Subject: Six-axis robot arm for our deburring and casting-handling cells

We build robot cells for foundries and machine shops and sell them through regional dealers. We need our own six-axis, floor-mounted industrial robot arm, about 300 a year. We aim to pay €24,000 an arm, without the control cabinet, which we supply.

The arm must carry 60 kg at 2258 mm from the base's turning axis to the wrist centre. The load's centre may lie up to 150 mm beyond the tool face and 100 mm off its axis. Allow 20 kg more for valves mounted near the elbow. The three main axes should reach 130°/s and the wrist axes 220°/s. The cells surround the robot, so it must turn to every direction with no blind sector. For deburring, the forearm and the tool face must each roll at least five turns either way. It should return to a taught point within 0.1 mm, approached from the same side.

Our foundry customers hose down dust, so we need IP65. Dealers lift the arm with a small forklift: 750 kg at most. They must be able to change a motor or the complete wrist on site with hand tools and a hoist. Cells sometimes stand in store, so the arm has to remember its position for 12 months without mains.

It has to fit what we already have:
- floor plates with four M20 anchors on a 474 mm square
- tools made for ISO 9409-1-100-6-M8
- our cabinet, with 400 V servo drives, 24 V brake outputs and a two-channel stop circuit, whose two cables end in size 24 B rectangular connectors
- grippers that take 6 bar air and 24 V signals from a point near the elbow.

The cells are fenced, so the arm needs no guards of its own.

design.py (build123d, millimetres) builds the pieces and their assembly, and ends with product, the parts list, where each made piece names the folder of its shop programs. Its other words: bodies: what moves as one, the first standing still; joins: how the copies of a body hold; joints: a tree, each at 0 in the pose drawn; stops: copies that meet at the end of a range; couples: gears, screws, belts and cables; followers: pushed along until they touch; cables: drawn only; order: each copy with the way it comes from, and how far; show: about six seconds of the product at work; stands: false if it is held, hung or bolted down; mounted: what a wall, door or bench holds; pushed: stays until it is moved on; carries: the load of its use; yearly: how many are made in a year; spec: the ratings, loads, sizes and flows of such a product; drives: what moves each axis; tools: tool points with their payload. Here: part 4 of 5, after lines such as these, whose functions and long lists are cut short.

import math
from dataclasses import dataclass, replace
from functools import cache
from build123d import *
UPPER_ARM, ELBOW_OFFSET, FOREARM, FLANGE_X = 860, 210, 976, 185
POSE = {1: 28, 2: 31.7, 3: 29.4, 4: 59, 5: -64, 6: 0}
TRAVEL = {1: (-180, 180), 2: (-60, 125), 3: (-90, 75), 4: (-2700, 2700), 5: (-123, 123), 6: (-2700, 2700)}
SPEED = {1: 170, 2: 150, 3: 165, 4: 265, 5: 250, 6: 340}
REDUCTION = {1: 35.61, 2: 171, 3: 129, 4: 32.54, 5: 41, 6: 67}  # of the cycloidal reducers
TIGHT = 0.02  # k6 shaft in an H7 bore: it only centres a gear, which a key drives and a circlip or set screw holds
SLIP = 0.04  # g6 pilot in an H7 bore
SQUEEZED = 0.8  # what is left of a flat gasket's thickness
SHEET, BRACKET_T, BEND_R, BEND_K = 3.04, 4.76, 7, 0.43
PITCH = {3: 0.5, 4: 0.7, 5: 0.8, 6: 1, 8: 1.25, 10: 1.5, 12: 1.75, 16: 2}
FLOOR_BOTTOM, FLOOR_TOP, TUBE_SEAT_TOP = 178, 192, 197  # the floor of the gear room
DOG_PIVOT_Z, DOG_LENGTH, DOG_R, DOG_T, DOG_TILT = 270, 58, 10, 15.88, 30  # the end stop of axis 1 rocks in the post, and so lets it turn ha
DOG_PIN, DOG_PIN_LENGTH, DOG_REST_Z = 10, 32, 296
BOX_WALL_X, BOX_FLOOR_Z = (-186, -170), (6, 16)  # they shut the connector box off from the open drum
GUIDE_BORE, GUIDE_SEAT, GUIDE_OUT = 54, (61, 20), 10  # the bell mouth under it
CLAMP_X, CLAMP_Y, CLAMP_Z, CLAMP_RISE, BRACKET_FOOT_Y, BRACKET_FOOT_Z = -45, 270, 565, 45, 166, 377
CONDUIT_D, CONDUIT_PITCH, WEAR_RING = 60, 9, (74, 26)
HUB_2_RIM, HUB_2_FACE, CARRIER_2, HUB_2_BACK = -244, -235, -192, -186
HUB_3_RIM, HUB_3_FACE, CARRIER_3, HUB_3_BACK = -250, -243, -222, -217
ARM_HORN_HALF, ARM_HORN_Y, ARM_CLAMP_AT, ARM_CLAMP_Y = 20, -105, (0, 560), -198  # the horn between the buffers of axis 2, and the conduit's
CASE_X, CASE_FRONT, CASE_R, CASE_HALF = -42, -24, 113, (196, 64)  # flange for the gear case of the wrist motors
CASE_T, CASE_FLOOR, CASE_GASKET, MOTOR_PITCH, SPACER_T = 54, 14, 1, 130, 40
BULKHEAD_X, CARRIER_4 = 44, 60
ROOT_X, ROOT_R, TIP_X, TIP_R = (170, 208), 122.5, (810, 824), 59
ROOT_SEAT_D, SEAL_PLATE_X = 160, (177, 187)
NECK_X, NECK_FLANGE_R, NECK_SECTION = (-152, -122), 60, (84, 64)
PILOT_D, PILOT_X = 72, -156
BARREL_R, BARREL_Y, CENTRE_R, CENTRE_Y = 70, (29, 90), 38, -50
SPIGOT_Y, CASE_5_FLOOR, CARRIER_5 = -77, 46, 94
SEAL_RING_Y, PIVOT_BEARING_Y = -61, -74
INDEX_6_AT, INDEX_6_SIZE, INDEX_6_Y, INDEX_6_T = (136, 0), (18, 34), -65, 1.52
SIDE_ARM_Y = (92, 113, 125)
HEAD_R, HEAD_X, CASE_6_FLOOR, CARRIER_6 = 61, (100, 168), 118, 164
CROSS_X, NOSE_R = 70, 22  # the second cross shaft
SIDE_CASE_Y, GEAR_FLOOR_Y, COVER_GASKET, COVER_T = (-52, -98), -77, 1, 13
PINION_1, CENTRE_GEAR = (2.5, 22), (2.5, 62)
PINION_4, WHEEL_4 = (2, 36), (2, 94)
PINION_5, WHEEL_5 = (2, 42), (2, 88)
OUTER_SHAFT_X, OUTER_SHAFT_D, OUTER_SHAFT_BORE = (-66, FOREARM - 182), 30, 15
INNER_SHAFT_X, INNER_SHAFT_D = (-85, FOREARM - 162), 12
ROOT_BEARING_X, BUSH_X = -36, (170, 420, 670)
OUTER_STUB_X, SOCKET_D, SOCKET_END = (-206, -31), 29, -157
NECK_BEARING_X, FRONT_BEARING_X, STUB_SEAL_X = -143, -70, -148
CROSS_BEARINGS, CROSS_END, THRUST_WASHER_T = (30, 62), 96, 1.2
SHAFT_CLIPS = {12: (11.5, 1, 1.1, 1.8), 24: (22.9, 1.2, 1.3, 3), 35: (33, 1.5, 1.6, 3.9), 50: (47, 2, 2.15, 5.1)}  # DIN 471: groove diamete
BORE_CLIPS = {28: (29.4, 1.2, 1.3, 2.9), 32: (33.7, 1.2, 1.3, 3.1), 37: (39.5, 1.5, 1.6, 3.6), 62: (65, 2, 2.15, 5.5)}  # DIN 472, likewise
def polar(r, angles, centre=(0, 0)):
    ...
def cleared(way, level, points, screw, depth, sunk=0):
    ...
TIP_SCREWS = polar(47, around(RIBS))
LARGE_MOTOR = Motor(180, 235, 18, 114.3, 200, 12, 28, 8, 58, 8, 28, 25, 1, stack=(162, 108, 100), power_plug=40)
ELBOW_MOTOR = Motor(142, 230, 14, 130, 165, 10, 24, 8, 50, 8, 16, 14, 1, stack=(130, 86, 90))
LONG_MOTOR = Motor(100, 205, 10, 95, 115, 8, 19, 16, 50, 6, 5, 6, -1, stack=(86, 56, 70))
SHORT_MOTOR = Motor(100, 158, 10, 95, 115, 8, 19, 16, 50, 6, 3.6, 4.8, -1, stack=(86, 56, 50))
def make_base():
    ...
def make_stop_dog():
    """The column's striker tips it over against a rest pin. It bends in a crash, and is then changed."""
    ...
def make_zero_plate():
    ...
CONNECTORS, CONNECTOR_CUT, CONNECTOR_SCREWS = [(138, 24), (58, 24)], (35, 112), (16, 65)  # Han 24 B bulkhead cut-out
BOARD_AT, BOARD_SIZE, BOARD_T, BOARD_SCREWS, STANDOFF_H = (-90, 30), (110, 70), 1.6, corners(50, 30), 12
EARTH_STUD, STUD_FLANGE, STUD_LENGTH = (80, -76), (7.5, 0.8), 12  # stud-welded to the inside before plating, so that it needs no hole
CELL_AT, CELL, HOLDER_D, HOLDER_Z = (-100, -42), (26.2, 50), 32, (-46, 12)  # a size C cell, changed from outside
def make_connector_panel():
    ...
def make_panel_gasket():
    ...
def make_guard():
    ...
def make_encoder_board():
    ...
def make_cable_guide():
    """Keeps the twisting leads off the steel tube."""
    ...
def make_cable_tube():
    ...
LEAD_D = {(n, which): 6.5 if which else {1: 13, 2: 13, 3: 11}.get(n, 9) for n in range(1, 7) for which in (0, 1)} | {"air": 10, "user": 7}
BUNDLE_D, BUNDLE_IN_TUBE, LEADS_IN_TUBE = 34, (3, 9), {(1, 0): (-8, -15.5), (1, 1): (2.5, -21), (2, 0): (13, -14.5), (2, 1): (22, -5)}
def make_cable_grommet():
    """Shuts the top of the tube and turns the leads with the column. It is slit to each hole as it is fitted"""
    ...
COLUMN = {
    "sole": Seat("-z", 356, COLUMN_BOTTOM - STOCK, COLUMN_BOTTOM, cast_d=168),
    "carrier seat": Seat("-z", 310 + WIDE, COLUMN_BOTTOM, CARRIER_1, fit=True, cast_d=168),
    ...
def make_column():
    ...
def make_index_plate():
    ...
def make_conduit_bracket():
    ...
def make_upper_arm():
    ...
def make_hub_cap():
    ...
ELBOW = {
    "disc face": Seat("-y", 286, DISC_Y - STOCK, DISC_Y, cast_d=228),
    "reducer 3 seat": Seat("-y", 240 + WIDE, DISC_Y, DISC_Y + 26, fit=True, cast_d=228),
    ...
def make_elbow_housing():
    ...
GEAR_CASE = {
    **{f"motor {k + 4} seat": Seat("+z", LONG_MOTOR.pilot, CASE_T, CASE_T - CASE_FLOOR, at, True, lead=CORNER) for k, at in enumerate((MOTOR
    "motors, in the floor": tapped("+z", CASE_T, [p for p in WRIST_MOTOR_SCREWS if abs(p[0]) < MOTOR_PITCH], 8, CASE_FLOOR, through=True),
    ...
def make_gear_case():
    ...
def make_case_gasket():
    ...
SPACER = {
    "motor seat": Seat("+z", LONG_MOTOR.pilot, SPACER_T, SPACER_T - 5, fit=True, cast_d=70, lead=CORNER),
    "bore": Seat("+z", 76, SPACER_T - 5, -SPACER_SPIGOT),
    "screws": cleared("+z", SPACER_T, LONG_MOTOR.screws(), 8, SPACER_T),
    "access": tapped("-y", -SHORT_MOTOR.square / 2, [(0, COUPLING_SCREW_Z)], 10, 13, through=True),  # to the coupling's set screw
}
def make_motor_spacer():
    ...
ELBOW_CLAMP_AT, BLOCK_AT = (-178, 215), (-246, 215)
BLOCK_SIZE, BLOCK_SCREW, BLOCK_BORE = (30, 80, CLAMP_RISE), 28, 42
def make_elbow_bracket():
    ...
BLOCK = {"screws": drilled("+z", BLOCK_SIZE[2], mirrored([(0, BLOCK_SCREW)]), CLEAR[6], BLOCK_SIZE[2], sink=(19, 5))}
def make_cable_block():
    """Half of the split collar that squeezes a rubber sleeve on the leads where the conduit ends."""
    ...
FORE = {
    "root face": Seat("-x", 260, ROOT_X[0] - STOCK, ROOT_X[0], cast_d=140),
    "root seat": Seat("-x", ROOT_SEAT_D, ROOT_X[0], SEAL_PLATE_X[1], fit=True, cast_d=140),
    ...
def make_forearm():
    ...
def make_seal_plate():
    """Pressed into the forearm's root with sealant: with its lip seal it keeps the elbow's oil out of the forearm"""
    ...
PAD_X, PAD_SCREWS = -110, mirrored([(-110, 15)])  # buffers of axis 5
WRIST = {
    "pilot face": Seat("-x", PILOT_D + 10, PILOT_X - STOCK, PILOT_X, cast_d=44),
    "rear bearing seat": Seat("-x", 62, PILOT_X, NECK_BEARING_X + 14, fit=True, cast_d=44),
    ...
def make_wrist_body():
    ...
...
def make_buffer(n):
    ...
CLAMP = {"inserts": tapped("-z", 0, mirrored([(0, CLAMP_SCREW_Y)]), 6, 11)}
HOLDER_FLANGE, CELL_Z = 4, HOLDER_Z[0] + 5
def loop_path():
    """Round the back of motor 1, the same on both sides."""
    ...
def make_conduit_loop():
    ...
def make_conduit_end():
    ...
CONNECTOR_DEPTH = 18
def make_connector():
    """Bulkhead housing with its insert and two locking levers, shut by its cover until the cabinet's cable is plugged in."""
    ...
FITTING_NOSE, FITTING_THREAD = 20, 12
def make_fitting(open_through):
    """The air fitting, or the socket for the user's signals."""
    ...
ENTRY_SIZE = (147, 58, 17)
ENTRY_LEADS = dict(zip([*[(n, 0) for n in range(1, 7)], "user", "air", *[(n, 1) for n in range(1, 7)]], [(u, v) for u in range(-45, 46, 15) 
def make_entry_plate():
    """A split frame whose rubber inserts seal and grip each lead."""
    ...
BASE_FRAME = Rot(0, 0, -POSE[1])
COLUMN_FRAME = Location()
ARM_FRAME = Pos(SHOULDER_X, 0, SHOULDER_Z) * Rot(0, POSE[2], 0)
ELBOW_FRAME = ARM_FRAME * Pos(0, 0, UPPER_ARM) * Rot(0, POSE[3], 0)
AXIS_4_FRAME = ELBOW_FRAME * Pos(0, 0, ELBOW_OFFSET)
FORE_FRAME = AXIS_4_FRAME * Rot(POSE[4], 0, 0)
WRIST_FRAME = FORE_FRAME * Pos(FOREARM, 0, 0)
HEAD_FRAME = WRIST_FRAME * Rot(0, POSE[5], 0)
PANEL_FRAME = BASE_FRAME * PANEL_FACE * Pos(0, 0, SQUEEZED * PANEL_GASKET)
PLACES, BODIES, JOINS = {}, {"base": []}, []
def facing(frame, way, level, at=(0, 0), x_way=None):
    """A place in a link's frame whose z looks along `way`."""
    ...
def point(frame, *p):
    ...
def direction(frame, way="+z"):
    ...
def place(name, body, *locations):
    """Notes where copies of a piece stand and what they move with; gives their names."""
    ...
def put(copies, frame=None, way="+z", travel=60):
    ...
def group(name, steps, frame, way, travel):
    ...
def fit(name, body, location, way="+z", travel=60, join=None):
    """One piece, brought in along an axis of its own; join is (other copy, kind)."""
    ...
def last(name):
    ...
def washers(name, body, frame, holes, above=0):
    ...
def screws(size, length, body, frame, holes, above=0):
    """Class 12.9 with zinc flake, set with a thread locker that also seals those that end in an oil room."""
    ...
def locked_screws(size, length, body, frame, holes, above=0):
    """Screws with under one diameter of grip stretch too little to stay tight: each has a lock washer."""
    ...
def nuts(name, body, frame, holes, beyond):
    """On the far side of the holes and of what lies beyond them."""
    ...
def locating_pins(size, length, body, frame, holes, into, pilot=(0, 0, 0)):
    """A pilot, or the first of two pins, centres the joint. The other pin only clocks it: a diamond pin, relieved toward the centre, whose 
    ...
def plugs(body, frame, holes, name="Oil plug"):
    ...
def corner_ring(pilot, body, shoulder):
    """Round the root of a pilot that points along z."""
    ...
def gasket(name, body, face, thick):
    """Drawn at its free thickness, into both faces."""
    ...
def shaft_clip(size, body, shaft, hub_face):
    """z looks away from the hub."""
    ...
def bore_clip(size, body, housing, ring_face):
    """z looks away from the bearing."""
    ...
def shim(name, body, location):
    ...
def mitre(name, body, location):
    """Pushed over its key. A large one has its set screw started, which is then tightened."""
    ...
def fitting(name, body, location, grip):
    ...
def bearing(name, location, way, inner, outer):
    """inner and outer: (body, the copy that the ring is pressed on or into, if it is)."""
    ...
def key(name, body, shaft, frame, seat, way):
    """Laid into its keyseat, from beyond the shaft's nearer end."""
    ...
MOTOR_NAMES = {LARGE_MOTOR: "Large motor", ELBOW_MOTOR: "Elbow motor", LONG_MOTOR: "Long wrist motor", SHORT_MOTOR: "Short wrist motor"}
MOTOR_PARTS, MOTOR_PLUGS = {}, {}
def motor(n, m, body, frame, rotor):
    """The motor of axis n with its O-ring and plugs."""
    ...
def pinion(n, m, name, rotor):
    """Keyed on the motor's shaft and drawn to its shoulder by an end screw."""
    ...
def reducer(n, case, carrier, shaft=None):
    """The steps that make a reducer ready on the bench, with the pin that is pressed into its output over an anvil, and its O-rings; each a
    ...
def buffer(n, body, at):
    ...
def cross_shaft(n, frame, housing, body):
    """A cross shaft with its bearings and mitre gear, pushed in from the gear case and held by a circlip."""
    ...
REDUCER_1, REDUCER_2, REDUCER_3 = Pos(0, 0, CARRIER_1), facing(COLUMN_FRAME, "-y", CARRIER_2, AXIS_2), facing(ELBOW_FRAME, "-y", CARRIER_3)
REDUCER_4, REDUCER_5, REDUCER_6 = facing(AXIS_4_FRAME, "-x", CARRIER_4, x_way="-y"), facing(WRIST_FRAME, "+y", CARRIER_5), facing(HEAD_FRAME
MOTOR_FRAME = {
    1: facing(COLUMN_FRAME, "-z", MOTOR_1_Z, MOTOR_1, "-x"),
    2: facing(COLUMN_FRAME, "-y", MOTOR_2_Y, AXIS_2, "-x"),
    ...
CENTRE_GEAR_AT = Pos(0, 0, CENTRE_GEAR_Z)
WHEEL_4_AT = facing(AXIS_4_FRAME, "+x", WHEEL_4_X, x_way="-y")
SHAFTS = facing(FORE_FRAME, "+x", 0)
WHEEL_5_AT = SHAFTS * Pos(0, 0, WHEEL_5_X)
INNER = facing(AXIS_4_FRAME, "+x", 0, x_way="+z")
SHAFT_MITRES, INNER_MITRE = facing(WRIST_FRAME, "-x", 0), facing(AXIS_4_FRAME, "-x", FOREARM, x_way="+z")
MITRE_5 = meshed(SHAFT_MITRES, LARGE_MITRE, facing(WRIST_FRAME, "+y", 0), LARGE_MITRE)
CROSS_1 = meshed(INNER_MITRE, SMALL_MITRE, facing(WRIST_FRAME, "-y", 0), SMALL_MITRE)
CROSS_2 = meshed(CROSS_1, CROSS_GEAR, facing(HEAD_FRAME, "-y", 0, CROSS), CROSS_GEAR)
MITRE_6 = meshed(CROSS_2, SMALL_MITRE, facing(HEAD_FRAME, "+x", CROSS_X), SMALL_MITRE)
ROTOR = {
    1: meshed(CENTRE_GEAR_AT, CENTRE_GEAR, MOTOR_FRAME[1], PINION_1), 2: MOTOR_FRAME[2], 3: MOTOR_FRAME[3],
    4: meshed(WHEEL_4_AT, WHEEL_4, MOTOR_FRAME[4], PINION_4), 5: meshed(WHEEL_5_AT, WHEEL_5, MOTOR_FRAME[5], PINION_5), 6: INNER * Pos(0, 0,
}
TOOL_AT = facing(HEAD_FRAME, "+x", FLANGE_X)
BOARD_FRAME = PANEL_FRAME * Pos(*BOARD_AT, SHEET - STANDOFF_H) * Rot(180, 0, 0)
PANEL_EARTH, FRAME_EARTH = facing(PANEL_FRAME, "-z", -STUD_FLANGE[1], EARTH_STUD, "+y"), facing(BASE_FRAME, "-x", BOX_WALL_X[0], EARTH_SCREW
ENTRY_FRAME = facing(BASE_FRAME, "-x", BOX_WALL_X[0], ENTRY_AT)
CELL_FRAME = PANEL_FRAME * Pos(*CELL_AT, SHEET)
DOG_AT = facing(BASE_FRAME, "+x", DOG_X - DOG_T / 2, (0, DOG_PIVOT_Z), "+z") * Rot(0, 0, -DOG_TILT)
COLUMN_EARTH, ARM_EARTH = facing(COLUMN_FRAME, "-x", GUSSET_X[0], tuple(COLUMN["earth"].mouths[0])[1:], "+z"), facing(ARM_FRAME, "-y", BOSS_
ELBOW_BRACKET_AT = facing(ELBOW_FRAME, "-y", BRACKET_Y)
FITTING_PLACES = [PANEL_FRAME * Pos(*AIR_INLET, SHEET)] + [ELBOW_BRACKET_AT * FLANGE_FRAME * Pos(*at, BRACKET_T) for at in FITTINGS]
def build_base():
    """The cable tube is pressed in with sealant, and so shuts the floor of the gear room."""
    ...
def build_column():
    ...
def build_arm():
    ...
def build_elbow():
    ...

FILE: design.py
def build_stubs():
    """The wrist's two input shafts, one in the other, with their bearings, the seal between them and their mitre gears."""
    at, within = SHAFTS * Pos(0, 0, FOREARM), INNER * Pos(0, 0, FOREARM)
    inner, = place("Inner stub", "inner shaft", within)
    outer, = place("Outer stub", "outer shaft", at)
    core = [put([inner]), bearing("6001", at * Pos(0, 0, NECK_BEARING_X), "+z", ("inner shaft", inner), ("outer shaft", None)) | {"travel": 140},
            shaft_clip(12, "inner shaft", inner, within * Pos(0, 0, NECK_BEARING_X + 8)) | {"travel": 130}]
    return [put([outer]), bearing("6007", at * Pos(0, 0, NECK_BEARING_X), "+z", ("outer shaft", outer), ("forearm", None)),
            shaft_clip(35, "outer shaft", outer, at * Pos(0, 0, NECK_BEARING_X + 14)) | {"travel": 100},
            bearing("6205", at * Pos(0, 0, FRONT_BEARING_X), "+z", ("outer shaft", outer), ("forearm", None)),
            shim("Outer mitre gear", "outer shaft", SHAFT_MITRES), key("Key 6x4x20", "outer shaft", outer, at, OUTER_STUB_KEYS[1], "+z"), *mitre("Outer mitre gear", "outer shaft", SHAFT_MITRES),
            fit("Needle bearing", "outer shaft", at * Pos(0, 0, OUTER_STUB_X[1] - NEEDLE_SEAT[1]), join=(outer, "press")),
            *group("inner stub", core, at, "-z", 200), bore_clip(28, "outer shaft", outer, facing(WRIST_FRAME, "-x", NECK_BEARING_X)),
            fit("Lip seal 18x28x7", "outer shaft", facing(WRIST_FRAME, "-x", STUB_SEAL_X), join=(outer, "press")),
            shim("Small mitre gear", "inner shaft", INNER_MITRE), key("Key 3x3x16", "inner shaft", inner, within, INNER_STUB_KEYS[0], "+z"), *mitre("Small mitre gear", "inner shaft", INNER_MITRE)]

def build_wrist():
    frame, body = WRIST_FRAME, "Wrist body-1"
    steps = [put(place("Wrist body", "forearm", frame)), *[plugs("forearm", frame, WRIST[name]) for name in ("oil fill", "oil drain")], *locating_pins(6, 16, "forearm", frame, WRIST["dowel"], body),
             *buffer(5, "forearm", facing(frame, "+z", NECK_SECTION[1] / 2 + 2, (PAD_X, 0))), *buffer(5, "forearm", facing(frame, "-z", -NECK_SECTION[1] / 2 - 2, (PAD_X, 0))),
             fit("Seal ring", "forearm", facing(frame, "-y", CENTRE_Y), join=(body, "press")), *cross_shaft(1, CROSS_1, body, "forearm"),
             *group("stubs", build_stubs(), frame, "-x", 160), bore_clip(62, "forearm", body, facing(frame, "-x", NECK_BEARING_X)),
             fit("Lip seal 40x62x7", "forearm", facing(frame, "-x", STUB_SEAL_X), join=(body, "press")), corner_ring(PILOT_D, "forearm", facing(frame, "-x", NECK_X[0])) | {"travel": 60}]
    carrier = facing(HEAD_FRAME, "+y", CARRIER_5)
    unit = reducer(5, ("forearm", REDUCER_5), ("head", carrier), ("input 5", MITRE_5 * Pos(0, 0, CARRIER_5))) + mitre("Large mitre gear", "input 5", MITRE_5)
    steps += [*group("reducer 5", unit, frame, "+y", 100), screws(6, 45, "forearm", REDUCER_5, REDUCERS[5].case_holes["screws"])]
    frame = HEAD_FRAME
    head = [put(place("Head", "head", frame)), bearing("6909", facing(frame, "+y", PIVOT_BEARING_Y), "+z", ("forearm", None), ("head", "Head-1")),
            *[plugs("head", frame, holes, "Small oil plug") for holes in HEAD_PLUGS],
            fit("Wrist index", "head", facing(frame, "-y", INDEX_6_Y, INDEX_6_AT)), screws(4, 6, "head", frame, HEAD["index screws"], INDEX_6_T),
            fit("Lip seal 52x68x8", "head", facing(frame, "+y", SEAL_RING_Y + 0.5), join=("Head-1", "press")), *locating_pins(6, 16, "head", frame, HEAD["lug dowels"], "Head-1"),
            *cross_shaft(2, CROSS_2, "Head-1", "head")]
    unit = reducer(6, ("head", REDUCER_6), ("flange", REDUCER_6), ("input 6", MITRE_6 * Pos(0, 0, CARRIER_6 - CROSS_X))) + mitre("Small mitre gear", "input 6", MITRE_6)
    head += [*group("reducer 6", unit, frame, "+x", 110), screws(5, 50, "head", REDUCER_6, REDUCERS[6].case_holes["screws"]),
             fit("Tool flange", "flange", TOOL_AT), screws(6, 20, "flange", TOOL_AT, TOOL["carrier screws"])]
    side, cover = facing(frame, "+y", SIDE_ARM_Y[0]), facing(frame, "-y", SIDE_CASE_Y[1] - SQUEEZED * COVER_GASKET)
    steps += [*group("head", head, frame, "-y", 220), fit("Side arm", "head", side), screws(8, 35, "head", side, SIDE_ARM["carrier screws"]), screws(8, 40, "head", side, SIDE_ARM["lug screws"])]
    for n, at in ((1, CROSS_1), (2, CROSS_2)):
        steps += [fit("Thrust washer", f"cross shaft {n}", at * Pos(0, 0, CROSS_GEAR_START - THRUST_WASHER_T)), key("Key 4x4x16", f"cross shaft {n}", f"Cross shaft-{n}", at, CROSS_KEYS[1], "+z"),
                  fit("Cross gear", f"cross shaft {n}", at * Pos(0, 0, CROSS_GEAR_START)),
                  shaft_clip(12, f"cross shaft {n}", f"Cross shaft-{n}", at * Pos(0, 0, CROSS_GEAR_END))]
    return steps + [gasket("Cover gasket", "head", facing(frame, "-y", SIDE_CASE_Y[1]), COVER_GASKET), fit("Wrist cover", "head", cover), screws(4, 12, "head", cover, COVER["screws"])]


def build_forearm():
    """The aluminium flanges are clamped through hardened washers. The wrist comes off with its ten screws and keeps its oil; the inner shaft draws out backward, behind motor 6."""
    frame = FORE_FRAME
    plate = [put(place("Seal plate", "forearm", SHAFTS)), fit("Lip seal 35x47x7", "forearm", SHAFTS * Pos(0, 0, SEAL_PLATE_X[1] - 9), "-z", join=("Seal plate-1", "press"))]
    JOINS.append(["Seal plate-1", "Forearm-1", "press"])
    order = [*group("forearm", [put(place("Forearm", "forearm", frame)), *group("seal plate", plate, frame, "-x", 40)], frame, "+x", 60),
             washers("Washer M10", "forearm", frame, FORE["root screws"]), screws(10, 60, "forearm", frame, FORE["root screws"], 2)]
    outer, = place("Outer shaft", "outer shaft", SHAFTS)
    steps = [put([outer]), *[fit("Steady bush", "outer shaft", SHAFTS * Pos(0, 0, x), "+z", OUTER_SHAFT_X[1] - x + 5, (outer, "glue")) for x in BUSH_X],
             fit("Seal land", "outer shaft", SHAFTS * Pos(0, 0, SEAL_PLATE_X[0] - 1), "-z", 270, (outer, "glue")), key("Key 8x7x20", "outer shaft", outer, SHAFTS, OUTER_KEYS[1], "+z"),
             fit("Lip seal 12x18x3", "outer shaft", SHAFTS * Pos(0, 0, OUTER_SHAFT_X[0] + INNER_SEAL_SEAT[1] - 3), "-z", join=(outer, "press"))]
    order += [*group("outer shaft", steps, frame, "+x", 900), bearing("6805", SHAFTS * Pos(0, 0, ROOT_BEARING_X), "-z", ("outer shaft", outer), ("wheel 4", None)),
              bore_clip(37, "wheel 4", "Reducer 4 input-1", facing(AXIS_4_FRAME, "-x", ROOT_BEARING_X)), fit("Bearing spacer", "outer shaft", SHAFTS * Pos(0, 0, WHEEL_5_END), "-z"),
              key("Key 6x4x16", "outer shaft", outer, SHAFTS, OUTER_KEYS[0], "-z"), fit("Wheel 5", "outer shaft", WHEEL_5_AT, "-z", 70),
              shaft_clip(24, "outer shaft", outer, facing(FORE_FRAME, "-x", WHEEL_5_SEAT)), *group("wrist", build_wrist(), frame, "+x", 70)]
    tip, grip = WRIST["flange screws"], TIP_X[1] - TIP_X[0]
    for washer, screw, at in zip(washers("Washer M8", "forearm", WRIST_FRAME, tip, grip)["put"], screws(8, 30, "forearm", WRIST_FRAME, tip, grip + 1.6)["put"], TIP_SCREWS):  # laid in between the ribs
        order += [{"put": [copy], "path": [direction(frame, "-x") * back, direction(frame, (0, *at)) * 30]} for copy, back in ((washer, 3), (screw, 31))]
    flange = facing(AXIS_4_FRAME, "-x", CASE_X, x_way="-y")
    case = flange * Pos(0, 0, SQUEEZED * CASE_GASKET)
    coupling, spacer = ROTOR[6] * Pos(0, 0, SHORT_MOTOR.shoulder), case * Pos(0, 0, CASE_T)
    inner, = place("Inner shaft", "inner shaft", INNER)
    steps = [put([inner]), key("Key 4x4x14", "inner shaft", inner, INNER, INNER_KEYS[0], "-z"), fit("Coupling", "inner shaft", coupling, "-z", join=(inner, "press")),
             fit("Set screw M6x10", "inner shaft", coupling * COUPLING["shaft screw"].seats(INNER_END_D / 2 - 10)[0], travel=20)]
    order += [*group("inner shaft", steps, frame, "-x", 910),
              gasket("Case gasket", "elbow", flange, CASE_GASKET), fit("Gear case", "elbow", case), screws(6, 65, "elbow", case, GEAR_CASE["screws"]),
              *group("spacer", [put(place("Motor spacer", "elbow", spacer)), corner_ring(LONG_MOTOR.pilot, "elbow", spacer * Rot(180, 0, 0))], spacer, "+z", 60)]
    for n, m in ((4, LONG_MOTOR), (5, SHORT_MOTOR), (6, SHORT_MOTOR)):
        steps = motor(n, m, "elbow", MOTOR_FRAME[n], ROTOR[n]) + (pinion(n, m, f"Pinion {n}", ROTOR[n]) if n < 6 else [])
        order += [*group(f"motor {n}", steps, frame, "-x", 90), screws(8, 20 if n < 6 else 60, "elbow", MOTOR_FRAME[n], cleared("-z", -m.flange, m.screws(), 8, m.flange))]
    return order + [fit("Set screw M6x10", "inner shaft", coupling * COUPLING["set screw"].seats(-0.5 - TIGHT / 2)[0], travel=45), plugs("elbow", spacer, SPACER["access"])]


def build_harness():
    """Clamps on the column's left, in the upper arm and on the elbow grip the conduit. It slides in the guide on the right, so that the loop gives the 110 that axis 2 draws out; the loop is drawn rigid"""
    loop, = place("Conduit loop", "column", COLUMN_FRAME)
    steps = [put([loop])]
    for side in (1, -1):
        clamp = Pos(CLAMP_X, side * CLAMP_Y, CLAMP_Z - CLAMP_RISE)
        bracket = Pos(CLAMP_X, side * BRACKET_FOOT_Y, BRACKET_FOOT_Z) * Rot(0, 0, side * 90)
        steps += [fit("Conduit clamp" if side > 0 else "Conduit guide", "column", clamp, "+x", 45, (loop, "clamp") if side > 0 else None),
                  fit("Conduit bracket", "column", bracket, "-z", 20), screws(6, 12, "column", clamp, CLAMP["inserts"], BRACKET_T)]
    order = [*group("conduit loop", steps, COLUMN_FRAME, "+z", 15), *locked_screws(8, 16, "column", COLUMN_FRAME, COLUMN["brackets"], BRACKET_T)]
    frame = ELBOW_BRACKET_AT
    clamp = frame * Pos(*ELBOW_CLAMP_AT, BRACKET_T)
    steps = [put(place("Elbow bracket", "elbow", frame)), *fitting("Air fitting", "elbow", FITTING_PLACES[1], BRACKET_T), *fitting("Signal socket", "elbow", FITTING_PLACES[2], BRACKET_T),
             fit("Conduit clamp", "elbow", clamp), screws(6, 12, "elbow", clamp, CLAMP["inserts"], BRACKET_T),
             fit("Conduit end", "elbow", clamp * Pos(0, 0, CLAMP_RISE), "+x", 90, (last("Conduit clamp"), "clamp"))]
    outer = frame * Pos(*BLOCK_AT, BRACKET_T + CLAMP_RISE)
    steps += [fit("Cable block", "elbow", outer * Rot(0, 180, 0), "-z"),
              fit("Cable sleeve", "elbow", facing(outer, "+x", -BLOCK_SIZE[0] / 2), "+y", join=("Cable block-1", "clamp")), fit("Cable block", "elbow", outer),
              put(place("Wide washer M6", "elbow", *[outer * seat for seat in BLOCK["screws"].seats()]), frame, "+z", 10), screws(6, 100, "elbow", outer, BLOCK["screws"], 1.6),
              nuts("Lock nut M6", "elbow", outer, BLOCK["screws"], CLAMP_RISE + BRACKET_T)]
    return order + [*group("elbow bracket", steps, frame, "+z", 150), *locked_screws(8, 16, "elbow", ELBOW_FRAME, ELBOW["bracket"], BRACKET_T)]


ORDER = build_base() + build_column() + build_arm() + build_elbow() + build_forearm() + build_harness()


# ================================================================ harness

def stop(body, frame, p, heading=None):
    return [body, point(frame, *p)] + ([direction(frame, heading)] if heading else [])


def station(body, frame, p, heading, up):
    """A section of the harness: z runs along it."""
    heading = Vector(heading).normalized()
    return body, frame * Plane(p, Vector(up) - heading * heading.dot(Vector(up)), heading).location


def along(stations, offset=(0, 0)):
    return [stop(body, frame, (*offset, 0), "+z") for body, frame in stations]


def leading_to(end, run):
    """Sections on the base, each turned as the next one lies, so that the bundle isn't twisted at rest."""
    stations = [end]
    for p, heading in run[::-1]:
        stations.insert(0, station("base", BASE_FRAME, p, heading, direction(BASE_FRAME.inverse() * stations[0][1], "+x")))
    return stations[:-1]


# Between the entry plate and the grommet the leads are free for 1.3 m: they lie in a slack coil under the deck, which feeds the tube, and twist by 140 degrees a metre
RISER = [station(body, COLUMN_FRAME, (0, 0, z), (0, 0, 1), (1, 0, 0)) for body, z in (("base", FLOOR_BOTTOM - GUIDE_OUT), ("column", 396), ("column", 416))]
COIL = leading_to(RISER[0], [((-62, -100, 88), (0.62, -0.75, -0.25)), ((75, -185, 52), (1, -0.1, -0.12)), ((205, -70, 42), (0.3, 1, 0)), ((195, 90, 42), (-0.45, 0.9, 0)),
                             ((85, 165, 42), (-1, 0, 0)), ((2, 85, 62), (-0.1, -0.9, 0.4))])
TO_LOOP = [station("column", COLUMN_FRAME, *s) for s in (((20, 40, 520), (0.2, 0.6, 0.8), (1, 0, 0)), ((62, 165, 580), (0.2, 1, 0), (1, 0, 0.6)), ((40, 252, 568), (-0.8, 0.6, 0), (0.2, 0.2, 1)))]
LOOP = [station("column", COLUMN_FRAME, loop_path() @ (k / 10), loop_path() % (k / 10), (0, 0, 1)) for k in range(11)]
FREE_RUN = [LOOP[-1], station("arm", ARM_FRAME, (-120, -330, 14), (0.76, -0.05, 0.64), (-1, 0, 0)),
            station("arm", ARM_FRAME, (35, -305, 290), (0, 0.2, 1), (-1, 0, 0)),
            *[station("arm", ARM_FRAME, (ARM_CLAMP_AT[0], ARM_CLAMP_Y - CLAMP_RISE, ARM_CLAMP_AT[1] + z), (0, 0, 1), (-1, 0, 0)) for z in (-20, 20)],
            station("arm", ARM_FRAME, (18, -308, 698), (0.2, -0.56, 0.8), (-1, 0, 0)), station("arm", ARM_FRAME, (27, -335, 754), (0.07, -0.3, 0.95), (-1, 0, 0)),
            station("elbow", ELBOW_FRAME, (-6, -337, 112), (-0.33, 0.34, 0.88), (-1, 0, -0.6)),
            station("elbow", ELBOW_BRACKET_AT, (ELBOW_CLAMP_AT[0] + 22, ELBOW_CLAMP_AT[1], BRACKET_T + CLAMP_RISE), (-1, 0, 0), (0, -1, 0))]
BLOCK_EXIT = station("elbow", ELBOW_BRACKET_AT, (BLOCK_AT[0] - 18, BLOCK_AT[1], BRACKET_T + CLAMP_RISE), (-1, 0, 0), (0, -1, 0))
BOARD_SOCKETS = {n: (-45 + 18 * (n - 1), -14) for n in range(1, 7)}
BOARD_INLET, BOARD_CELL = (-14, 16), (38, 14)


def from_panel(lead, start, offset):
    """From the panel, through the entry plate, round the coil and up the cable tube."""
    through = [stop("base", ENTRY_FRAME, (*ENTRY_LEADS[lead], z), "-z") for z in (ENTRY_SIZE[2], BOX_WALL_X[0] - BOX_WALL_X[1])]
    return [start, *through, *along(COIL + RISER, offset)]


def connector_pin(which, k, across=0):
    return stop("base", PANEL_FRAME, (CONNECTORS[which][0] + across, CONNECTORS[which][1] - 46 + 14 * k, SHEET - CONNECTOR_DEPTH), "-z")


def into_plug(n, which):
    body, *ends = MOTOR_PLUGS[n]
    return stop(body, ends[which], (0, 0, 0), "-z")


def to_elbow(lead, start):
    offset = LANES[lead]
    return from_panel(lead, start, (BUNDLE_IN_TUBE[0] + offset[0], BUNDLE_IN_TUBE[1] + offset[1])) + along(TO_LOOP + LOOP + FREE_RUN[1:] + [BLOCK_EXIT], offset)


def motor_lead(n, which):
    """The power and brake lead (0) or the encoder lead (1) of a motor."""
    start = stop("base", BOARD_FRAME, (*BOARD_SOCKETS[n], BOARD_T), "+z") if which else connector_pin(0, n - 1)
    lane = 14 * which
    if n == 1:
        run = from_panel((n, which), start, LEADS_IN_TUBE[n, which]) + [stop("column", COLUMN_FRAME, p, h) for p, h in (
            ((11 + lane, -69 - lane, 489), (-0.14, -0.92, 0.37)), ((-70, -128 - lane, 489), (-1, 0.06, -0.22)), ((-218 - lane, -62 - 2 * lane, 426 + 2 * lane), (-0.35, 0.9, 0)))]
    elif n == 2:
        run = from_panel((n, which), start, LEADS_IN_TUBE[n, which]) + [stop("column", COLUMN_FRAME, (158, 8, 482 + lane), (1, 0, 0))]
    else:
        run = to_elbow((n, which), start)
        if n == 3:
            run += [stop("elbow", ELBOW_FRAME, p, h) for p, h in (
                ((-322, -215, 200 + lane), (-0.1, 1, 0)), ((-318, -100, 160 + lane), (0.3, 1, -0.6)), ((-230, -52, 128 + lane), (1, 0, -0.15)), ((-112 + lane, -44, 50 + 2 * lane), (0.4, 0.2, -1)))]
        else:
            run.append(stop("elbow", ELBOW_FRAME, (-332 - 11 * (n - 4) - lane / 2, -228 + 12 * (n - 4), 186 - lane), (0, 1, -0.5)))
    return {"d": LEAD_D[n, which], "finish": "black rubber", "through": run + [into_plug(n, which)]}


LANES = dict(zip([(4, 0), (4, 1), (5, 0), (5, 1), "air", "user", (6, 0), (6, 1), (3, 1)], polar(12.5, [0, 38, 76, 114, 158, 203, 245, 284, 320]))) | {(3, 0): (0, 0)}
EARTH_LANE = (0, 20)


def service_line(name, start, outlet, finish, lane):
    run = [stop("elbow", ELBOW_FRAME, (-372 + lane, -255, 204 + lane), (-0.26, 0.96, 0.13)), stop("elbow", ELBOW_FRAME, (-280, -185 + lane / 2, 248 + lane), (1, -0.27, 0.03))]
    return {"d": LEAD_D[name], "finish": finish, "through": to_elbow(name, start) + run + [stop("elbow", FITTING_PLACES[outlet], (0, 0, -FITTING_NOSE), "+z")]}


# Supplies, all from the cabinet, which holds the mains switch and fuses, the six servo drivers and the two-channel stop circuit that cuts them and drops the brakes.
# The robot works in a fenced cell whose gate opens that circuit; its links have no guards of their own.
#   motor power: 3 x 400 V from each driver through power connector X1; 21 A rated and 47 A peak to motors 1 and 2 (4 mm2, 70 A contacts in X1, M40 plugs for 70 A),
#     11 and 25 A to motor 3 (2.5 mm2), 4 and 9 A to motors 4 to 6 (1.5 mm2), these on 40 A contacts and M23 plugs for 30 A
#   earth: from X1 to the base, to the panel's stud, and by a core of each power lead to its motor and the link that carries it; from the column's lug along the conduit to the upper arm's
#   brakes: 24 V, 1.2 A (axes 1 to 3) and 0.5 A (axes 4 to 6) from the drivers' brake outputs, two cores of each power lead
#   encoders and winding sensors: 5 V, 0.6 A and six data pairs through signal connector X2 to the encoder board, and one lead from there to each motor
#   turns count: a 3.6 V, 8.5 Ah cell feeds the encoders' backup pins through the board, 0.6 mA at most, so 19 months without mains; the cabinet reads its voltage through X2
#   user signals (24 V, 2 A) from X2, and air (6 bar) from the panel's fitting, to the socket and the fitting on the elbow bracket
CABLES = [motor_lead(n, which) for n in range(1, 7) for which in (0, 1)] + [
    service_line("air", stop("base", FITTING_PLACES[0], (0, 0, -FITTING_NOSE), "-z"), 1, "#1b7fd0 plastic", 0),
    service_line("user", connector_pin(1, 0), 2, "black rubber", 14),
    {"d": 9, "finish": "grey rubber", "through": [connector_pin(1, 3), stop("base", PANEL_FRAME, (-25, 20, -70), "-x"), stop("base", BOARD_FRAME, (*BOARD_INLET, BOARD_T), "-z")]},
    *[{"d": 5, "finish": "#9bb21c rubber", "through": [connector_pin(0, 6, across), *run, stop("base", lug, (LUG_END, 0, LOCK_WASHER_T + 3.2), "-x")]}
      for lug, across, run in ((PANEL_EARTH, -8, [stop("base", PANEL_FRAME, (104, 30, -48), (-0.6, -1, 0))]), (FRAME_EARTH, 8, [stop("base", FRAME_EARTH, (75, 0, 45), (-1, 0, -1))]))],
    {"d": 4, "finish": "red rubber", "through": [stop("base", CELL_FRAME, (0, 0, HOLDER_Z[0]), "-z"), stop("base", PANEL_FRAME, (-80, -8, -72), (0.4, 1, 0)), stop("base", BOARD_FRAME, (*BOARD_CELL, BOARD_T), "-z")]},
    {"d": 5, "finish": "#9bb21c rubber", "through": [stop("column", COLUMN_EARTH, (LUG_END, 0, LOCK_WASHER_T + 3.2), "+x"), *along(TO_LOOP[1:] + LOOP, EARTH_LANE),
                                                     stop("arm", ARM_FRAME, (-160, -300, -42), (0.9, 0.3, 0.1)), stop("arm", ARM_EARTH, (LUG_END, 0, LOCK_WASHER_T + 3.2), "-x")]},
    {"d": CONDUIT_D, "finish": "#121212 rubber", "through": along(FREE_RUN)},  # the conduit over axes 2 and 3: it is corrugated, and bends freely between its clamps, where its points here are fixed
    *[{"d": WEAR_RING[0], "finish": "black plastic", "through": [stop(*FREE_RUN[k], (0, 0, side * WEAR_RING[1] / 2), "+z") for side in (-1, 1)]} for k in (1, 5, 6)],  # its wear rings, which take the rubbing at the arm's windows
]

# ================================================================ axes and drives

GEARING = {1: CENTRE_GEAR[1] / PINION_1[1], 2: 1, 3: 1, 4: WHEEL_4[1] / PINION_4[1], 5: WHEEL_5[1] / PINION_5[1], 6: 1}
MOTOR_OF = {1: LARGE_MOTOR, 2: LARGE_MOTOR, 3: ELBOW_MOTOR, 4: LONG_MOTOR, 5: SHORT_MOTOR, 6: SHORT_MOTOR}
EFFICIENCY, OVERLOAD = 0.8, 2.2
LINKS = ["base", "column", "arm", "elbow", "forearm", "head", "flange"]
AXES = {1: REDUCER_1, 2: facing(ARM_FRAME, "+y", CARRIER_2), 3: facing(ELBOW_FRAME, "+y", CARRIER_3), 4: facing(FORE_FRAME, "+x", CARRIER_4 + 50), 5: REDUCER_5, 6: REDUCER_6}
SPINDLES = {  # body: what carries it, and its axis
    "centre gear": ("column", CENTRE_GEAR_AT), "wheel 4": ("elbow", WHEEL_4_AT), "outer shaft": ("forearm", SHAFTS * Pos(0, 0, FOREARM + NECK_BEARING_X)), "inner shaft": ("forearm", SHAFTS * Pos(0, 0, FOREARM - 28)),
    "input 5": ("forearm", MITRE_5 * Pos(0, 0, CARRIER_5 - 20)), "cross shaft 1": ("forearm", CROSS_1 * Pos(0, 0, 50)), "cross shaft 2": ("head", CROSS_2 * Pos(0, 0, 50)), "input 6": ("head", MITRE_6 * Pos(0, 0, 70)),
    **{f"rotor {n}": (MOTOR_PLUGS[n][0], ROTOR[n]) for n in range(1, 6)},
}


def hinge(name, on, moves, frame):
    return {"name": name, "type": "hinge", "on": on, "moves": moves, "at": frame.position, "axis": direction(frame)}


def couple(follows, drive, ratio, between, **more):
    return {"follows": follows, "drive": drive, "ratio": ratio, "between": between} | more


JOINTS = [hinge(f"axis {n}", LINKS[n - 1], LINKS[n], AXES[n]) | {"range": [end - POSE[n] for end in TRAVEL[n]]} for n in AXES] + [hinge(body, on, body, frame) for body, (on, frame) in SPINDLES.items()]
JOINTS.append(hinge("stop dog", "base", "stop dog", DOG_AT * Pos(0, 0, DOG_T / 2)) | {"range": [0, 2 * DOG_TILT]})

COUPLES = [
    couple("centre gear", "axis 1", -REDUCTION[1], ["Reducer 1 input-1", "Reducer 1 carrier-1"], unit=True),
    couple("rotor 1", "centre gear", GEARING[1], ["Pinion 1-1", "Centre gear-1"]),
    couple("rotor 2", "axis 2", -REDUCTION[2], ["Reducer 2 input-1", "Reducer 2 carrier-1"], unit=True),
    couple("rotor 3", "axis 3", REDUCTION[3], ["Reducer 3 input-1", "Reducer 3 carrier-1"], unit=True),
    couple("wheel 4", "axis 4", REDUCTION[4], ["Reducer 4 input-1", "Reducer 4 case-1"], unit=True),
    couple("rotor 4", "wheel 4", -GEARING[4], ["Pinion 4-1", "Wheel 4-1"]),
    couple("input 5", "axis 5", REDUCTION[5], ["Reducer 5 input-1", "Reducer 5 carrier-1"], unit=True),
    couple("outer shaft", "input 5", 1, ["Outer mitre gear-1", "Large mitre gear-1"]),
    couple("rotor 5", "outer shaft", -GEARING[5], ["Pinion 5-1", "Wheel 5-1"]),
    couple("input 6", "axis 6", REDUCTION[6], ["Reducer 6 input-1", "Reducer 6 carrier-1"], unit=True),
    couple("cross shaft 2", "input 6", -1, ["Small mitre gear-3", "Small mitre gear-4"]),
    couple("cross shaft 1", "cross shaft 2", -1, ["Cross gear-1", "Cross gear-2"]),
    couple("inner shaft", "cross shaft 1", 1, ["Small mitre gear-2", "Small mitre gear-1"]),
]


def drive(n):
    """Rated by its motor or by its reducer, whichever gives less. "with" names one joint: motor 6 turns with axis 5 as well as with axis 4"""
    rated = min(round(MOTOR_OF[n].torque * REDUCTION[n] * GEARING[n] * EFFICIENCY), REDUCERS[n].rated)
    return {"joint": f"axis {n}", "by": [MOTOR_PARTS[n]["stator"], MOTOR_PARTS[n]["rotor"]], "rated": rated, "peak": round(rated * OVERLOAD), "speed": SPEED[n], "brake": True} | ({"with": "axis 4"} if n > 4 else {})


# ================================================================ pieces

SILVER, BLACK, IRON = "#c4c6c9 paint", "#1c1c1e paint", "ductile iron"
RUBBER = ("rubber NBR", "black rubber")
MADE = {
    "Base": (IRON, SILVER), "Column": (IRON, SILVER), "Upper arm": (IRON, SILVER), "Elbow housing": (IRON, SILVER), "Forearm": ("aluminium A356", SILVER),
    "Wrist body": (IRON, SILVER), "Head": (IRON, SILVER), "Side arm": ("aluminium 7075-T6", SILVER), "Wrist cover": ("aluminium 6061-T6", SILVER),
    "Gear case": ("aluminium 6061-T6", BLACK), "Motor spacer": ("aluminium 6061-T6", BLACK), "Hub cap": ("aluminium 6061-T6", SILVER),
    "Tool flange": ("steel C45", "blackened steel"), "Cable tube": ("steel C45", "steel"), "Zero plate": ("aluminium 6061-T6", "aluminium"), "Index plate": ("stainless steel 304", "stainless steel"),
    "Connector panel": ("mild steel S235", "blackened steel"), "Conduit bracket": ("structural steel S355", BLACK), "Elbow bracket": ("structural steel S355", "#2c2c2e paint"), "Guard": ("mild steel S235", BLACK),
    "Panel gasket": RUBBER, "Cover gasket": RUBBER, "Cable block": ("acetal (POM)", "black plastic"),
    "Outer shaft": ("alloy steel 42CrMo4", "steel"), "Inner shaft": ("alloy steel 42CrMo4", "steel"), "Cross shaft": ("alloy steel 42CrMo4", "steel"), "Bearing spacer": ("steel C45", "steel"),
    **{name: ("case-hardening steel 16MnCr5", "steel") for name in SPURS}, "Encoder board": ("FR4", "green plastic"), "Case gasket": RUBBER, "Cable grommet": RUBBER,
    "Outer stub": ("case-hardening steel 16MnCr5", "steel"), "Inner stub": ("case-hardening steel 16MnCr5", "steel"), "Seal ring": ("alloy steel 42CrMo4", "steel"),
    "Seal plate": ("aluminium 6061-T6", "aluminium"), "Cable guide": ("acetal (POM)", "black plastic"), "Stop dog": ("structural steel S355", SILVER), "Wrist index": ("stainless steel 304", "stainless steel"),
}


def thread(male, d, pitch, a, b):
    return {"male": male, "d": d, "pitch": pitch, "from": [0, 0, a], "to": [0, 0, b]}


def bought(name, finish="steel", material="steel", kg=None, holes=(), **more):
    threads = [each for pattern in holes for each in pattern.threads()]
    return {"bought": name, "finish": finish, "material": material} | ({"grams": round(kg * 1000)} if kg else {}) | ({"threads": threads} if threads else {}) | more


PIECES = {name: {"folder": name.lower().replace(" ", "_"), "material": material, "finish": finish} for name, (material, finish) in MADE.items()}
for name in PLACES:
    kind, _, size = name.partition(" ")
    if kind in ("Screw", "Dowel"):
        PIECES[name] = {"bought": {"Screw": "ISO4762 ", "Dowel": "ISO2338 "}[kind] + size} | ({"finish": "zinc steel"} if kind == "Screw" and size != "M6x20" else {})
    elif kind == "Bearing" and name not in MADE:
        PIECES[name] = {"bought": "BEARING " + size.split()[0]} if size[:4] in ("6205", "6805", "6201", "6001") else bought(f"ball bearing {size[:4]}")
    elif kind == "Lip":
        PIECES[name] = bought(f"DIN 3760 radial shaft seal {size[5:]} FKM", "black rubber", "rubber FKM")
    elif kind == "Diamond":
        PIECES[name] = bought(f"hardened and ground diamond locating {size}, p6 shank, f6 head")
    elif kind == "Key":
        PIECES[name] = bought(f"DIN 6885 parallel key {size}")
    elif kind == "O-ring":
        PIECES[name] = {"bought": "ORING " + size, "material": "rubber NBR"}
    elif kind == "Set":
        PIECES[name] = {"bought": "ISO4026 " + name.split()[-1]}
for m, name in MOTOR_NAMES.items():
    unit = f"servo motor 400 V {m.torque} N m, up to 4500 rpm, IP65, with shaft oil seal, 24 V brake and absolute encoder"
    for part, finish, share in (("case", BLACK, 0.27), ("stator", "copper", 0.37), ("rotor", "steel", 0.23), ("brake", "blackened steel", 0.11), ("encoder", "green plastic", 0.02)):
        PIECES[f"{name} {part}"] = bought(unit, finish, kg=share * m.kg, holes=[motor_shaft_thread(m)] * (part == "rotor"))
for n, r in REDUCERS.items():
    unit = f"{r.kind} reducer {REDUCTION[n]}:1, {r.rated} N m"
    PIECES |= {f"Reducer {n} case": bought(unit, SILVER, kg=0.38 * r.kg, holes=r.case_holes.values()),
               f"Reducer {n} carrier": bought(unit, kg=0.57 * r.kg, holes=r.carrier_holes.values()),
               f"Reducer {n} input": bought(unit, kg=0 if n in (2, 3) else 0.05 * r.kg, holes={1: SLEEVE_1, 6: INPUT_6}.get(n, {}).values())}
FITTING_THREADS = [thread(True, 12, 1, 0, -FITTING_THREAD)]
PIECES |= {
    **{f"Axis {n} buffer": bought("polyurethane buffer on a steel foot {}x{}x{}".format(*BUFFERS[n][0]), "black plastic", "polyurethane") for n in BUFFERS},
    "Oil plug": {"bought": "ISO4026 M10x10"}, "Small oil plug": {"bought": "ISO4026 M8x8"}, "Blanking screw": {"bought": "ISO4026 M10x10"}, "Standoff": {"bought": f"STANDOFF M3x{STANDOFF_H}"},
    "Dowel 10x32": bought(f"ISO 8735 hardened dowel pin {DOG_PIN}x{DOG_PIN_LENGTH} with internal thread"),
    "Earth stud": bought(f"ISO 13918 PT weld stud M6x{STUD_LENGTH}", material="mild steel S235", threads=[thread(True, 6, PITCH[6], STUD_FLANGE[1], STUD_LENGTH)]),
    "Nut M6": {"bought": "ISO4032 M6"}, "Nut M12x1": {"bought": "ISO4035 M12x1"}, "Lock nut M4": {"bought": "ISO10511 M4"}, "Lock nut M6": {"bought": "ISO7040 M6"},
    **{f"Shaft circlip {size}": bought(f"DIN 471 circlip {size}x{clip[1]}", "blackened steel", "spring steel", flexible=True) for size, clip in SHAFT_CLIPS.items()},
    "Large end washer": bought("shaft end washer 9x36x4"), "Small end washer": bought("shaft end washer 6.6x26x3"),
    **{f"Circlip {size}": bought(f"DIN 472 circlip {size}x{clip[1]}", "blackened steel", "spring steel", flexible=True) for size, clip in BORE_CLIPS.items()},
    "Needle bearing": bought("drawn cup needle bearing HK1210"), "Steady bush": bought("oil-filled sintered bronze bush 12x15x20", "bronze", "bronze"),
    "Seal land": bought("hardened inner ring IR 30x35x17, ground without lead for a seal"), "Thrust washer": bought("DIN 988 support washer 12x18x1.2"),
    "Shim 10": bought("DIN 988 shim 10x16x0.5"), "Shim 25": bought("shim 25x33x0.5"), "Wide washer M4": bought("ISO 7093 washer 4.3x12x1"),
    **{f"Lock washer M{size}": bought("ribbed conical lock washer {}x{}x{} for class 12.9, black oxide".format(*sizes), "blackened steel", "spring steel") for size, sizes in LOCK_WASHERS.items()},
    "Bonded seal M4": bought("bonded seal washer {}x{}x{}, steel with an NBR lip".format(*BONDED_SEAL), "zinc steel"),
    "Washer M8": bought("ISO 7089 washer 8.4x16x1.6, 300 HV", "zinc steel"), "Washer M10": bought("ISO 7089 washer 10.5x20x2, 300 HV", "zinc steel"),
    "Pad plug": bought("threaded blanking plug M10", "light grey plastic", "PA6", threads=[thread(True, 10, PITCH[10], 0, -10)]),
    "Backup cell": bought("lithium thionyl chloride cell ER26500, size C, 3.6 V 8.5 Ah, not rechargeable", "white plastic", kg=0.055),
    "Cell holder": bought("panel cell holder for size C, IP67", "black plastic", "PA6", threads=[thread(True, HOLDER_D, 1.5, 0, HOLDER_Z[0]), thread(True, HOLDER_D, 1.5, HOLDER_FLANGE, HOLDER_Z[1])]),
    "Cell cap": bought("screw cap with seal and contact for the panel holder", "black plastic", "PA6", threads=[thread(False, HOLDER_D, 1.5, HOLDER_FLANGE, HOLDER_Z[1])]),
    "Nut M32x1.5": bought("gland lock nut M32x1.5", "nickel", "brass", threads=[thread(False, HOLDER_D, 1.5, 0, 5)]),
    **{name: bought(f"hardened and lapped mitre bevel gear, module {gear[0]}, {gear[1]} teeth, bore {bore}, mounting distance {mount}", holes=[mitre_thread(name)] if screw else ())
       for name, (gear, bore, _, mount, _, screw) in MITRES.items()},
    "Coupling": bought("keyed sleeve coupling 19 to 11", holes=COUPLING.values()),
    "Earth lug": bought("DIN 46234 ring terminal 6-6", "tin", "copper"), "Lock washer": bought("DIN 6798 serrated lock washer A 6.4"), "Wide washer M6": bought("ISO 7093 washer 6.4x18x1.6"),
    "Large power plug": bought("M40 power plug 630 V 70 A", "nickel", "brass", 0.4), "Power plug": bought("M23 power plug 630 V 30 A", "nickel", "brass", 0.12), "Signal plug": bought("M23 signal plug 12 pole", "nickel", "brass", 0.09),
    "Power connector": bought("heavy rectangular connector 24 B, modular, 690 V 70 A for axes 1 and 2 and 40 A for the others, sealed bulkhead housing with cover", "#4a4b4d paint", "aluminium", 0.55),
    "Signal connector": bought("heavy rectangular connector 24 B, 64 pole, sealed bulkhead housing with cover", "#4a4b4d paint", "aluminium", 0.5),
    "Air fitting": bought("sealed bulkhead air fitting M12x1, 10 bar", "nickel", "brass", threads=FITTING_THREADS),
    "Signal socket": bought("M12 panel socket 8 pole 30 V 2 A", "nickel", "brass", threads=FITTING_THREADS),
    "Entry plate": bought("split cable entry plate size 24 with gasket and rubber inserts, IP65", "black plastic", "PA6", 0.12), "Cable sleeve": bought("slit rubber cable sleeve 33x44x30", *RUBBER[::-1]),
    "Conduit clamp": bought("conduit support clamp NW 56", "black plastic", "PA6", 0.12, CLAMP.values()),
    "Conduit guide": bought("conduit sliding guide NW 56", "black plastic", "PA6", 0.12, CLAMP.values()),
    "Conduit loop": bought("corrugated conduit NW 56", "black plastic", "PA6", 0.4), "Conduit end": bought("corrugated conduit NW 56, end piece", "black plastic", "PA6", 0.03),
}

if __name__ == "__main__":
    def copies(name, shape):
        return [at * shape for at in PLACES[name]]

    assembly = Compound(children=[
        *copies("Base", make_base()),  # Base
        *copies("Cable tube", make_cable_tube()),  # Cable tube
        *copies("Centre gear", make_centre_gear()),  # Centre gear
        *copies("Zero plate", make_zero_plate()),  # Zero plate
        *copies("Connector panel", make_connector_panel()),  # Connector panel
        *copies("Guard", make_guard()),  # Guard
        *copies("Encoder board", make_encoder_board()),  # Encoder board
        *copies("Panel gasket", make_panel_gasket()),  # Panel gasket
        *copies("Column", make_column()),  # Column
        *copies("Cable grommet", make_cable_grommet()),  # Cable grommet
        *copies("Pinion 1", make_pinion_1()),  # Pinion 1
        *copies("Index plate", make_index_plate()),  # Index plate
        *copies("Upper arm", make_upper_arm()),  # Upper arm
        *copies("Hub cap", make_hub_cap()),  # Hub cap
        *copies("Elbow housing", make_elbow_housing()),  # Elbow housing
        *copies("Wheel 4", make_wheel_4()),  # Wheel 4
        *copies("Forearm", make_forearm()),  # Forearm
        *copies("Wrist body", make_wrist_body()),  # Wrist body
        *copies("Cross shaft", make_cross_shaft()),  # Cross shaft
        *copies("Inner shaft", make_inner_shaft()),  # Inner shaft
        *copies("Outer shaft", make_outer_shaft()),  # Outer shaft
        *copies("Bearing spacer", make_bearing_spacer()),  # Bearing spacer
        *copies("Head", make_head()),  # Head
        *copies("Tool flange", make_tool_flange()),  # Tool flange
        *copies("Side arm", make_side_arm()),  # Side arm
        *copies("Cross gear", make_cross_gear()),  # Cross gear
        *copies("Cover gasket", make_cover_gasket()),  # Cover gasket
        *copies("Wrist cover", make_wrist_cover()),  # Wrist cover
        *copies("Wheel 5", make_wheel_5()),  # Wheel 5
        *copies("Case gasket", make_case_gasket()),  # Case gasket
        *copies("Gear case", make_gear_case()),  # Gear case
        *copies("Motor spacer", make_motor_spacer()),  # Motor spacer
        *copies("Pinion 4", make_pinion_4()),  # Pinion 4
        *copies("Pinion 5", make_pinion_5()),  # Pinion 5
        *copies("Conduit bracket", make_conduit_bracket()),  # Conduit bracket
        *copies("Elbow bracket", make_elbow_bracket()),  # Elbow bracket
        *copies("Cable block", make_cable_block()),  # Cable block
        *copies("Outer stub", make_outer_stub()),  # Outer stub
        *copies("Inner stub", make_inner_stub()),  # Inner stub
        *copies("Seal ring", make_seal_ring()),  # Seal ring
        *copies("Seal plate", make_seal_plate()),  # Seal plate
        *copies("Cable guide", make_cable_guide()),  # Cable guide
        *copies("Stop dog", make_stop_dog()),  # Stop dog
        *copies("Wrist index", make_wrist_index()),  # Wrist index
        *copies("Reducer 1 case", make_reducer_case(1)),  # Reducer 1 case
        *copies("Reducer 1 carrier", make_reducer_carrier(1)),  # Reducer 1 carrier
        *copies("Reducer 1 input", make_reducer_input(1)),  # Reducer 1 input
        *copies("O-ring 315x3", make_o_ring(315, 3)),  # O-ring 315x3
        *copies("O-ring 200x3", make_o_ring(200, 3)),  # O-ring 200x3
        *copies("Oil plug", make_set_screw(10, 10)),  # Oil plug
        *copies("Entry plate", make_entry_plate()),  # Entry plate
        *copies("Lock washer", make_ring(6.4, 11, LOCK_WASHER_T, 0.1)),  # Lock washer
        *copies("Earth lug", make_earth_lug()),  # Earth lug
        *copies("Earth stud", make_earth_stud()),  # Earth stud
        *copies("Standoff", make_ring(3, 4.2, STANDOFF_H, 0.1)),  # Standoff
        *copies("Power connector", make_connector()),  # Power connector
        *copies("Lock nut M4", make_nut(4, 7, 3.2, 1.8)),  # Lock nut M4
        *copies("Signal connector", make_connector()),  # Signal connector
        *copies("Air fitting", make_fitting(True)),  # Air fitting
        *copies("Nut M12x1", make_nut(12, 18, 6)),  # Nut M12x1
        *copies("Nut M6", make_nut(6, 10, 5.2)),  # Nut M6
        *copies("Lip seal 70x85x8", make_lip_seal(70, 85, 8)),  # Lip seal 70x85x8
        *copies("Axis 1 buffer", make_buffer(1)),  # Axis 1 buffer
        *copies("Large motor case", make_motor_case(LARGE_MOTOR)),  # Large motor case
        *copies("Large motor stator", make_motor_stator(LARGE_MOTOR)),  # Large motor stator
        *copies("Large motor rotor", make_motor_rotor(LARGE_MOTOR)),  # Large motor rotor
        *copies("Large motor brake", make_motor_brake(LARGE_MOTOR)),  # Large motor brake
        *copies("Large motor encoder", make_motor_encoder(LARGE_MOTOR)),  # Large motor encoder
        *copies("O-ring 114x1", make_o_ring(114, 1)),  # O-ring 114x1
        *copies("Large end washer", make_ring(9, 36, 4)),  # Large end washer
        *copies("Reducer 2 case", make_reducer_case(2)),  # Reducer 2 case
        *copies("Reducer 2 carrier", make_reducer_carrier(2)),  # Reducer 2 carrier
        *copies("O-ring 323x3", make_o_ring(323, 3)),  # O-ring 323x3
        *copies("O-ring 84x3", make_o_ring(84, 3)),  # O-ring 84x3
        *copies("Reducer 2 input", make_reducer_input(2)),  # Reducer 2 input
        *copies("Axis 2 buffer", make_buffer(2)),  # Axis 2 buffer
        *copies("Blanking screw", make_set_screw(10, 10)),  # Blanking screw
        *copies("Axis 3 buffer", make_buffer(3)),  # Axis 3 buffer
        *copies("Reducer 3 case", make_reducer_case(3)),  # Reducer 3 case
        *copies("Reducer 3 carrier", make_reducer_carrier(3)),  # Reducer 3 carrier
        *copies("O-ring 235x3", make_o_ring(235, 3)),  # O-ring 235x3
        *copies("O-ring 92x3", make_o_ring(92, 3)),  # O-ring 92x3
        *copies("Elbow motor case", make_motor_case(ELBOW_MOTOR)),  # Elbow motor case
        *copies("Elbow motor stator", make_motor_stator(ELBOW_MOTOR)),  # Elbow motor stator
        *copies("Elbow motor rotor", make_motor_rotor(ELBOW_MOTOR)),  # Elbow motor rotor
        *copies("Elbow motor brake", make_motor_brake(ELBOW_MOTOR)),  # Elbow motor brake
        *copies("Elbow motor encoder", make_motor_encoder(ELBOW_MOTOR)),  # Elbow motor encoder
        *copies("O-ring 130x1", make_o_ring(130, 1)),  # O-ring 130x1
        *copies("Reducer 3 input", make_reducer_input(3)),  # Reducer 3 input
        *copies("Lip seal 175x200x15", make_lip_seal(175, 200, 15)),  # Lip seal 175x200x15
        *copies("Reducer 4 case", make_reducer_case(4)),  # Reducer 4 case
        *copies("Reducer 4 carrier", make_reducer_carrier(4)),  # Reducer 4 carrier
        *copies("Reducer 4 input", make_reducer_input(4)),  # Reducer 4 input
        *copies("O-ring 157x2", make_o_ring(157, 2)),  # O-ring 157x2
        *copies("O-ring 138x2", make_o_ring(138, 2)),  # O-ring 138x2
        *copies("Shaft circlip 50", make_shaft_clip(50)),  # Shaft circlip 50
        *copies("Axis 5 buffer", make_buffer(5)),  # Axis 5 buffer
        *copies("Bearing 6201 inner ring", make_bearing("6201", "inner")),  # Bearing 6201 inner ring
        *copies("Bearing 6201 outer ring", make_bearing("6201", "outer")),  # Bearing 6201 outer ring
        *copies("Small mitre gear", make_mitre("Small mitre gear")),  # Small mitre gear
        *copies("Bearing 6205 inner ring", make_bearing("6205", "inner")),  # Bearing 6205 inner ring
        *copies("Bearing 6205 outer ring", make_bearing("6205", "outer")),  # Bearing 6205 outer ring
        *copies("Key 6x4x16", make_key(6, 4, 16)),  # Key 6x4x16
        *copies("Large mitre gear", make_mitre("Large mitre gear")),  # Large mitre gear
        *copies("Set screw M4x4", make_set_screw(4, 4)),  # Set screw M4x4
        *copies("Needle bearing", make_ring(12.04, 16 + TIGHT, 10)),  # Needle bearing
        *copies("Reducer 5 case", make_reducer_case(5)),  # Reducer 5 case
        *copies("Reducer 5 carrier", make_reducer_carrier(5)),  # Reducer 5 carrier
        *copies("Reducer 5 input", make_reducer_input(5)),  # Reducer 5 input
        *copies("O-ring 100x1.5", make_o_ring(100, 1.5)),  # O-ring 100x1.5
        *copies("O-ring 44x2", make_o_ring(44, 2)),  # O-ring 44x2
        *copies("Bearing 6909 inner ring", make_bearing("6909", "inner")),  # Bearing 6909 inner ring
        *copies("Bearing 6909 outer ring", make_bearing("6909", "outer")),  # Bearing 6909 outer ring
        *copies("Lip seal 52x68x8", make_lip_seal(52, 68, 8)),  # Lip seal 52x68x8
        *copies("Reducer 6 case", make_reducer_case(6)),  # Reducer 6 case
        *copies("Reducer 6 carrier", make_reducer_carrier(6)),  # Reducer 6 carrier
        *copies("Reducer 6 input", make_reducer_input(6)),  # Reducer 6 input
        *copies("O-ring 82x1.5", make_o_ring(82, 1.5)),  # O-ring 82x1.5
        *copies("Key 4x4x14", make_key(4, 4, 14)),  # Key 4x4x14
        *copies("Shaft circlip 12", make_shaft_clip(12)),  # Shaft circlip 12
        *copies("Bearing 6805 inner ring", make_bearing("6805", "inner")),  # Bearing 6805 inner ring
        *copies("Bearing 6805 outer ring", make_bearing("6805", "outer")),  # Bearing 6805 outer ring
        *copies("Shaft circlip 24", make_shaft_clip(24)),  # Shaft circlip 24
        *copies("Coupling", make_coupling()),  # Coupling
        *copies("O-ring 95x1", make_o_ring(95, 1)),  # O-ring 95x1
        *copies("Long wrist motor case", make_motor_case(LONG_MOTOR)),  # Long wrist motor case
        *copies("Long wrist motor stator", make_motor_stator(LONG_MOTOR)),  # Long wrist motor stator
        *copies("Long wrist motor rotor", make_motor_rotor(LONG_MOTOR)),  # Long wrist motor rotor
        *copies("Long wrist motor brake", make_motor_brake(LONG_MOTOR)),  # Long wrist motor brake
        *copies("Long wrist motor encoder", make_motor_encoder(LONG_MOTOR)),  # Long wrist motor encoder
        *copies("Small end washer", make_ring(6.6, 26, 3)),  # Small end washer
        *copies("Short wrist motor case", make_motor_case(SHORT_MOTOR)),  # Short wrist motor case
        *copies("Short wrist motor stator", make_motor_stator(SHORT_MOTOR)),  # Short wrist motor stator
        *copies("Short wrist motor rotor", make_motor_rotor(SHORT_MOTOR)),  # Short wrist motor rotor
        *copies("Short wrist motor brake", make_motor_brake(SHORT_MOTOR)),  # Short wrist motor brake
        *copies("Short wrist motor encoder", make_motor_encoder(SHORT_MOTOR)),  # Short wrist motor encoder
        *copies("Set screw M6x10", make_set_screw(6, 10)),  # Set screw M6x10
        *copies("Conduit loop", make_conduit_loop()),  # Conduit loop
        *copies("Signal socket", make_fitting(False)),  # Signal socket
        *copies("Conduit end", make_conduit_end()),  # Conduit end
        *copies("Cable sleeve", make_ring(BUNDLE_D - 1, BLOCK_BORE + 2, BLOCK_SIZE[0])),  # Cable sleeve
        *copies("Wide washer M6", make_ring(6.4, 18, 1.6)),  # Wide washer M6
        *copies("Lock nut M6", make_nut(6, 10, 5.2, 1.8)),  # Lock nut M6
        *copies("Steady bush", make_ring(INNER_SHAFT_D + SLIP, OUTER_SHAFT_BORE - SLIP, 20)),  # Steady bush
        *copies("Seal land", make_ring(OUTER_SHAFT_D + SLIP, 35, 17, 1)),  # Seal land
        *copies("Lip seal 12x18x3", make_lip_seal(12, 18, 3)),  # Lip seal 12x18x3
        *copies("Lip seal 18x28x7", make_lip_seal(18, 28, 7)),  # Lip seal 18x28x7
        *copies("Lip seal 35x47x7", make_lip_seal(35, 47, 7)),  # Lip seal 35x47x7
        *copies("Lip seal 40x62x7", make_lip_seal(40, 62, 7)),  # Lip seal 40x62x7
        *copies("O-ring 72x1", make_o_ring(72, 1)),  # O-ring 72x1
        *copies("Key 3x3x16", make_key(3, 3, 16)),  # Key 3x3x16
        *copies("Key 4x4x16", make_key(4, 4, 16)),  # Key 4x4x16
        *copies("Key 6x4x20", make_key(6, 4, 20)),  # Key 6x4x20
        *copies("Key 8x7x20", make_key(8, 7, 20)),  # Key 8x7x20
        *copies("Circlip 28", make_circlip(28)),  # Circlip 28
        *copies("Circlip 32", make_circlip(32)),  # Circlip 32
        *copies("Circlip 37", make_circlip(37)),  # Circlip 37
        *copies("Circlip 62", make_circlip(62)),  # Circlip 62
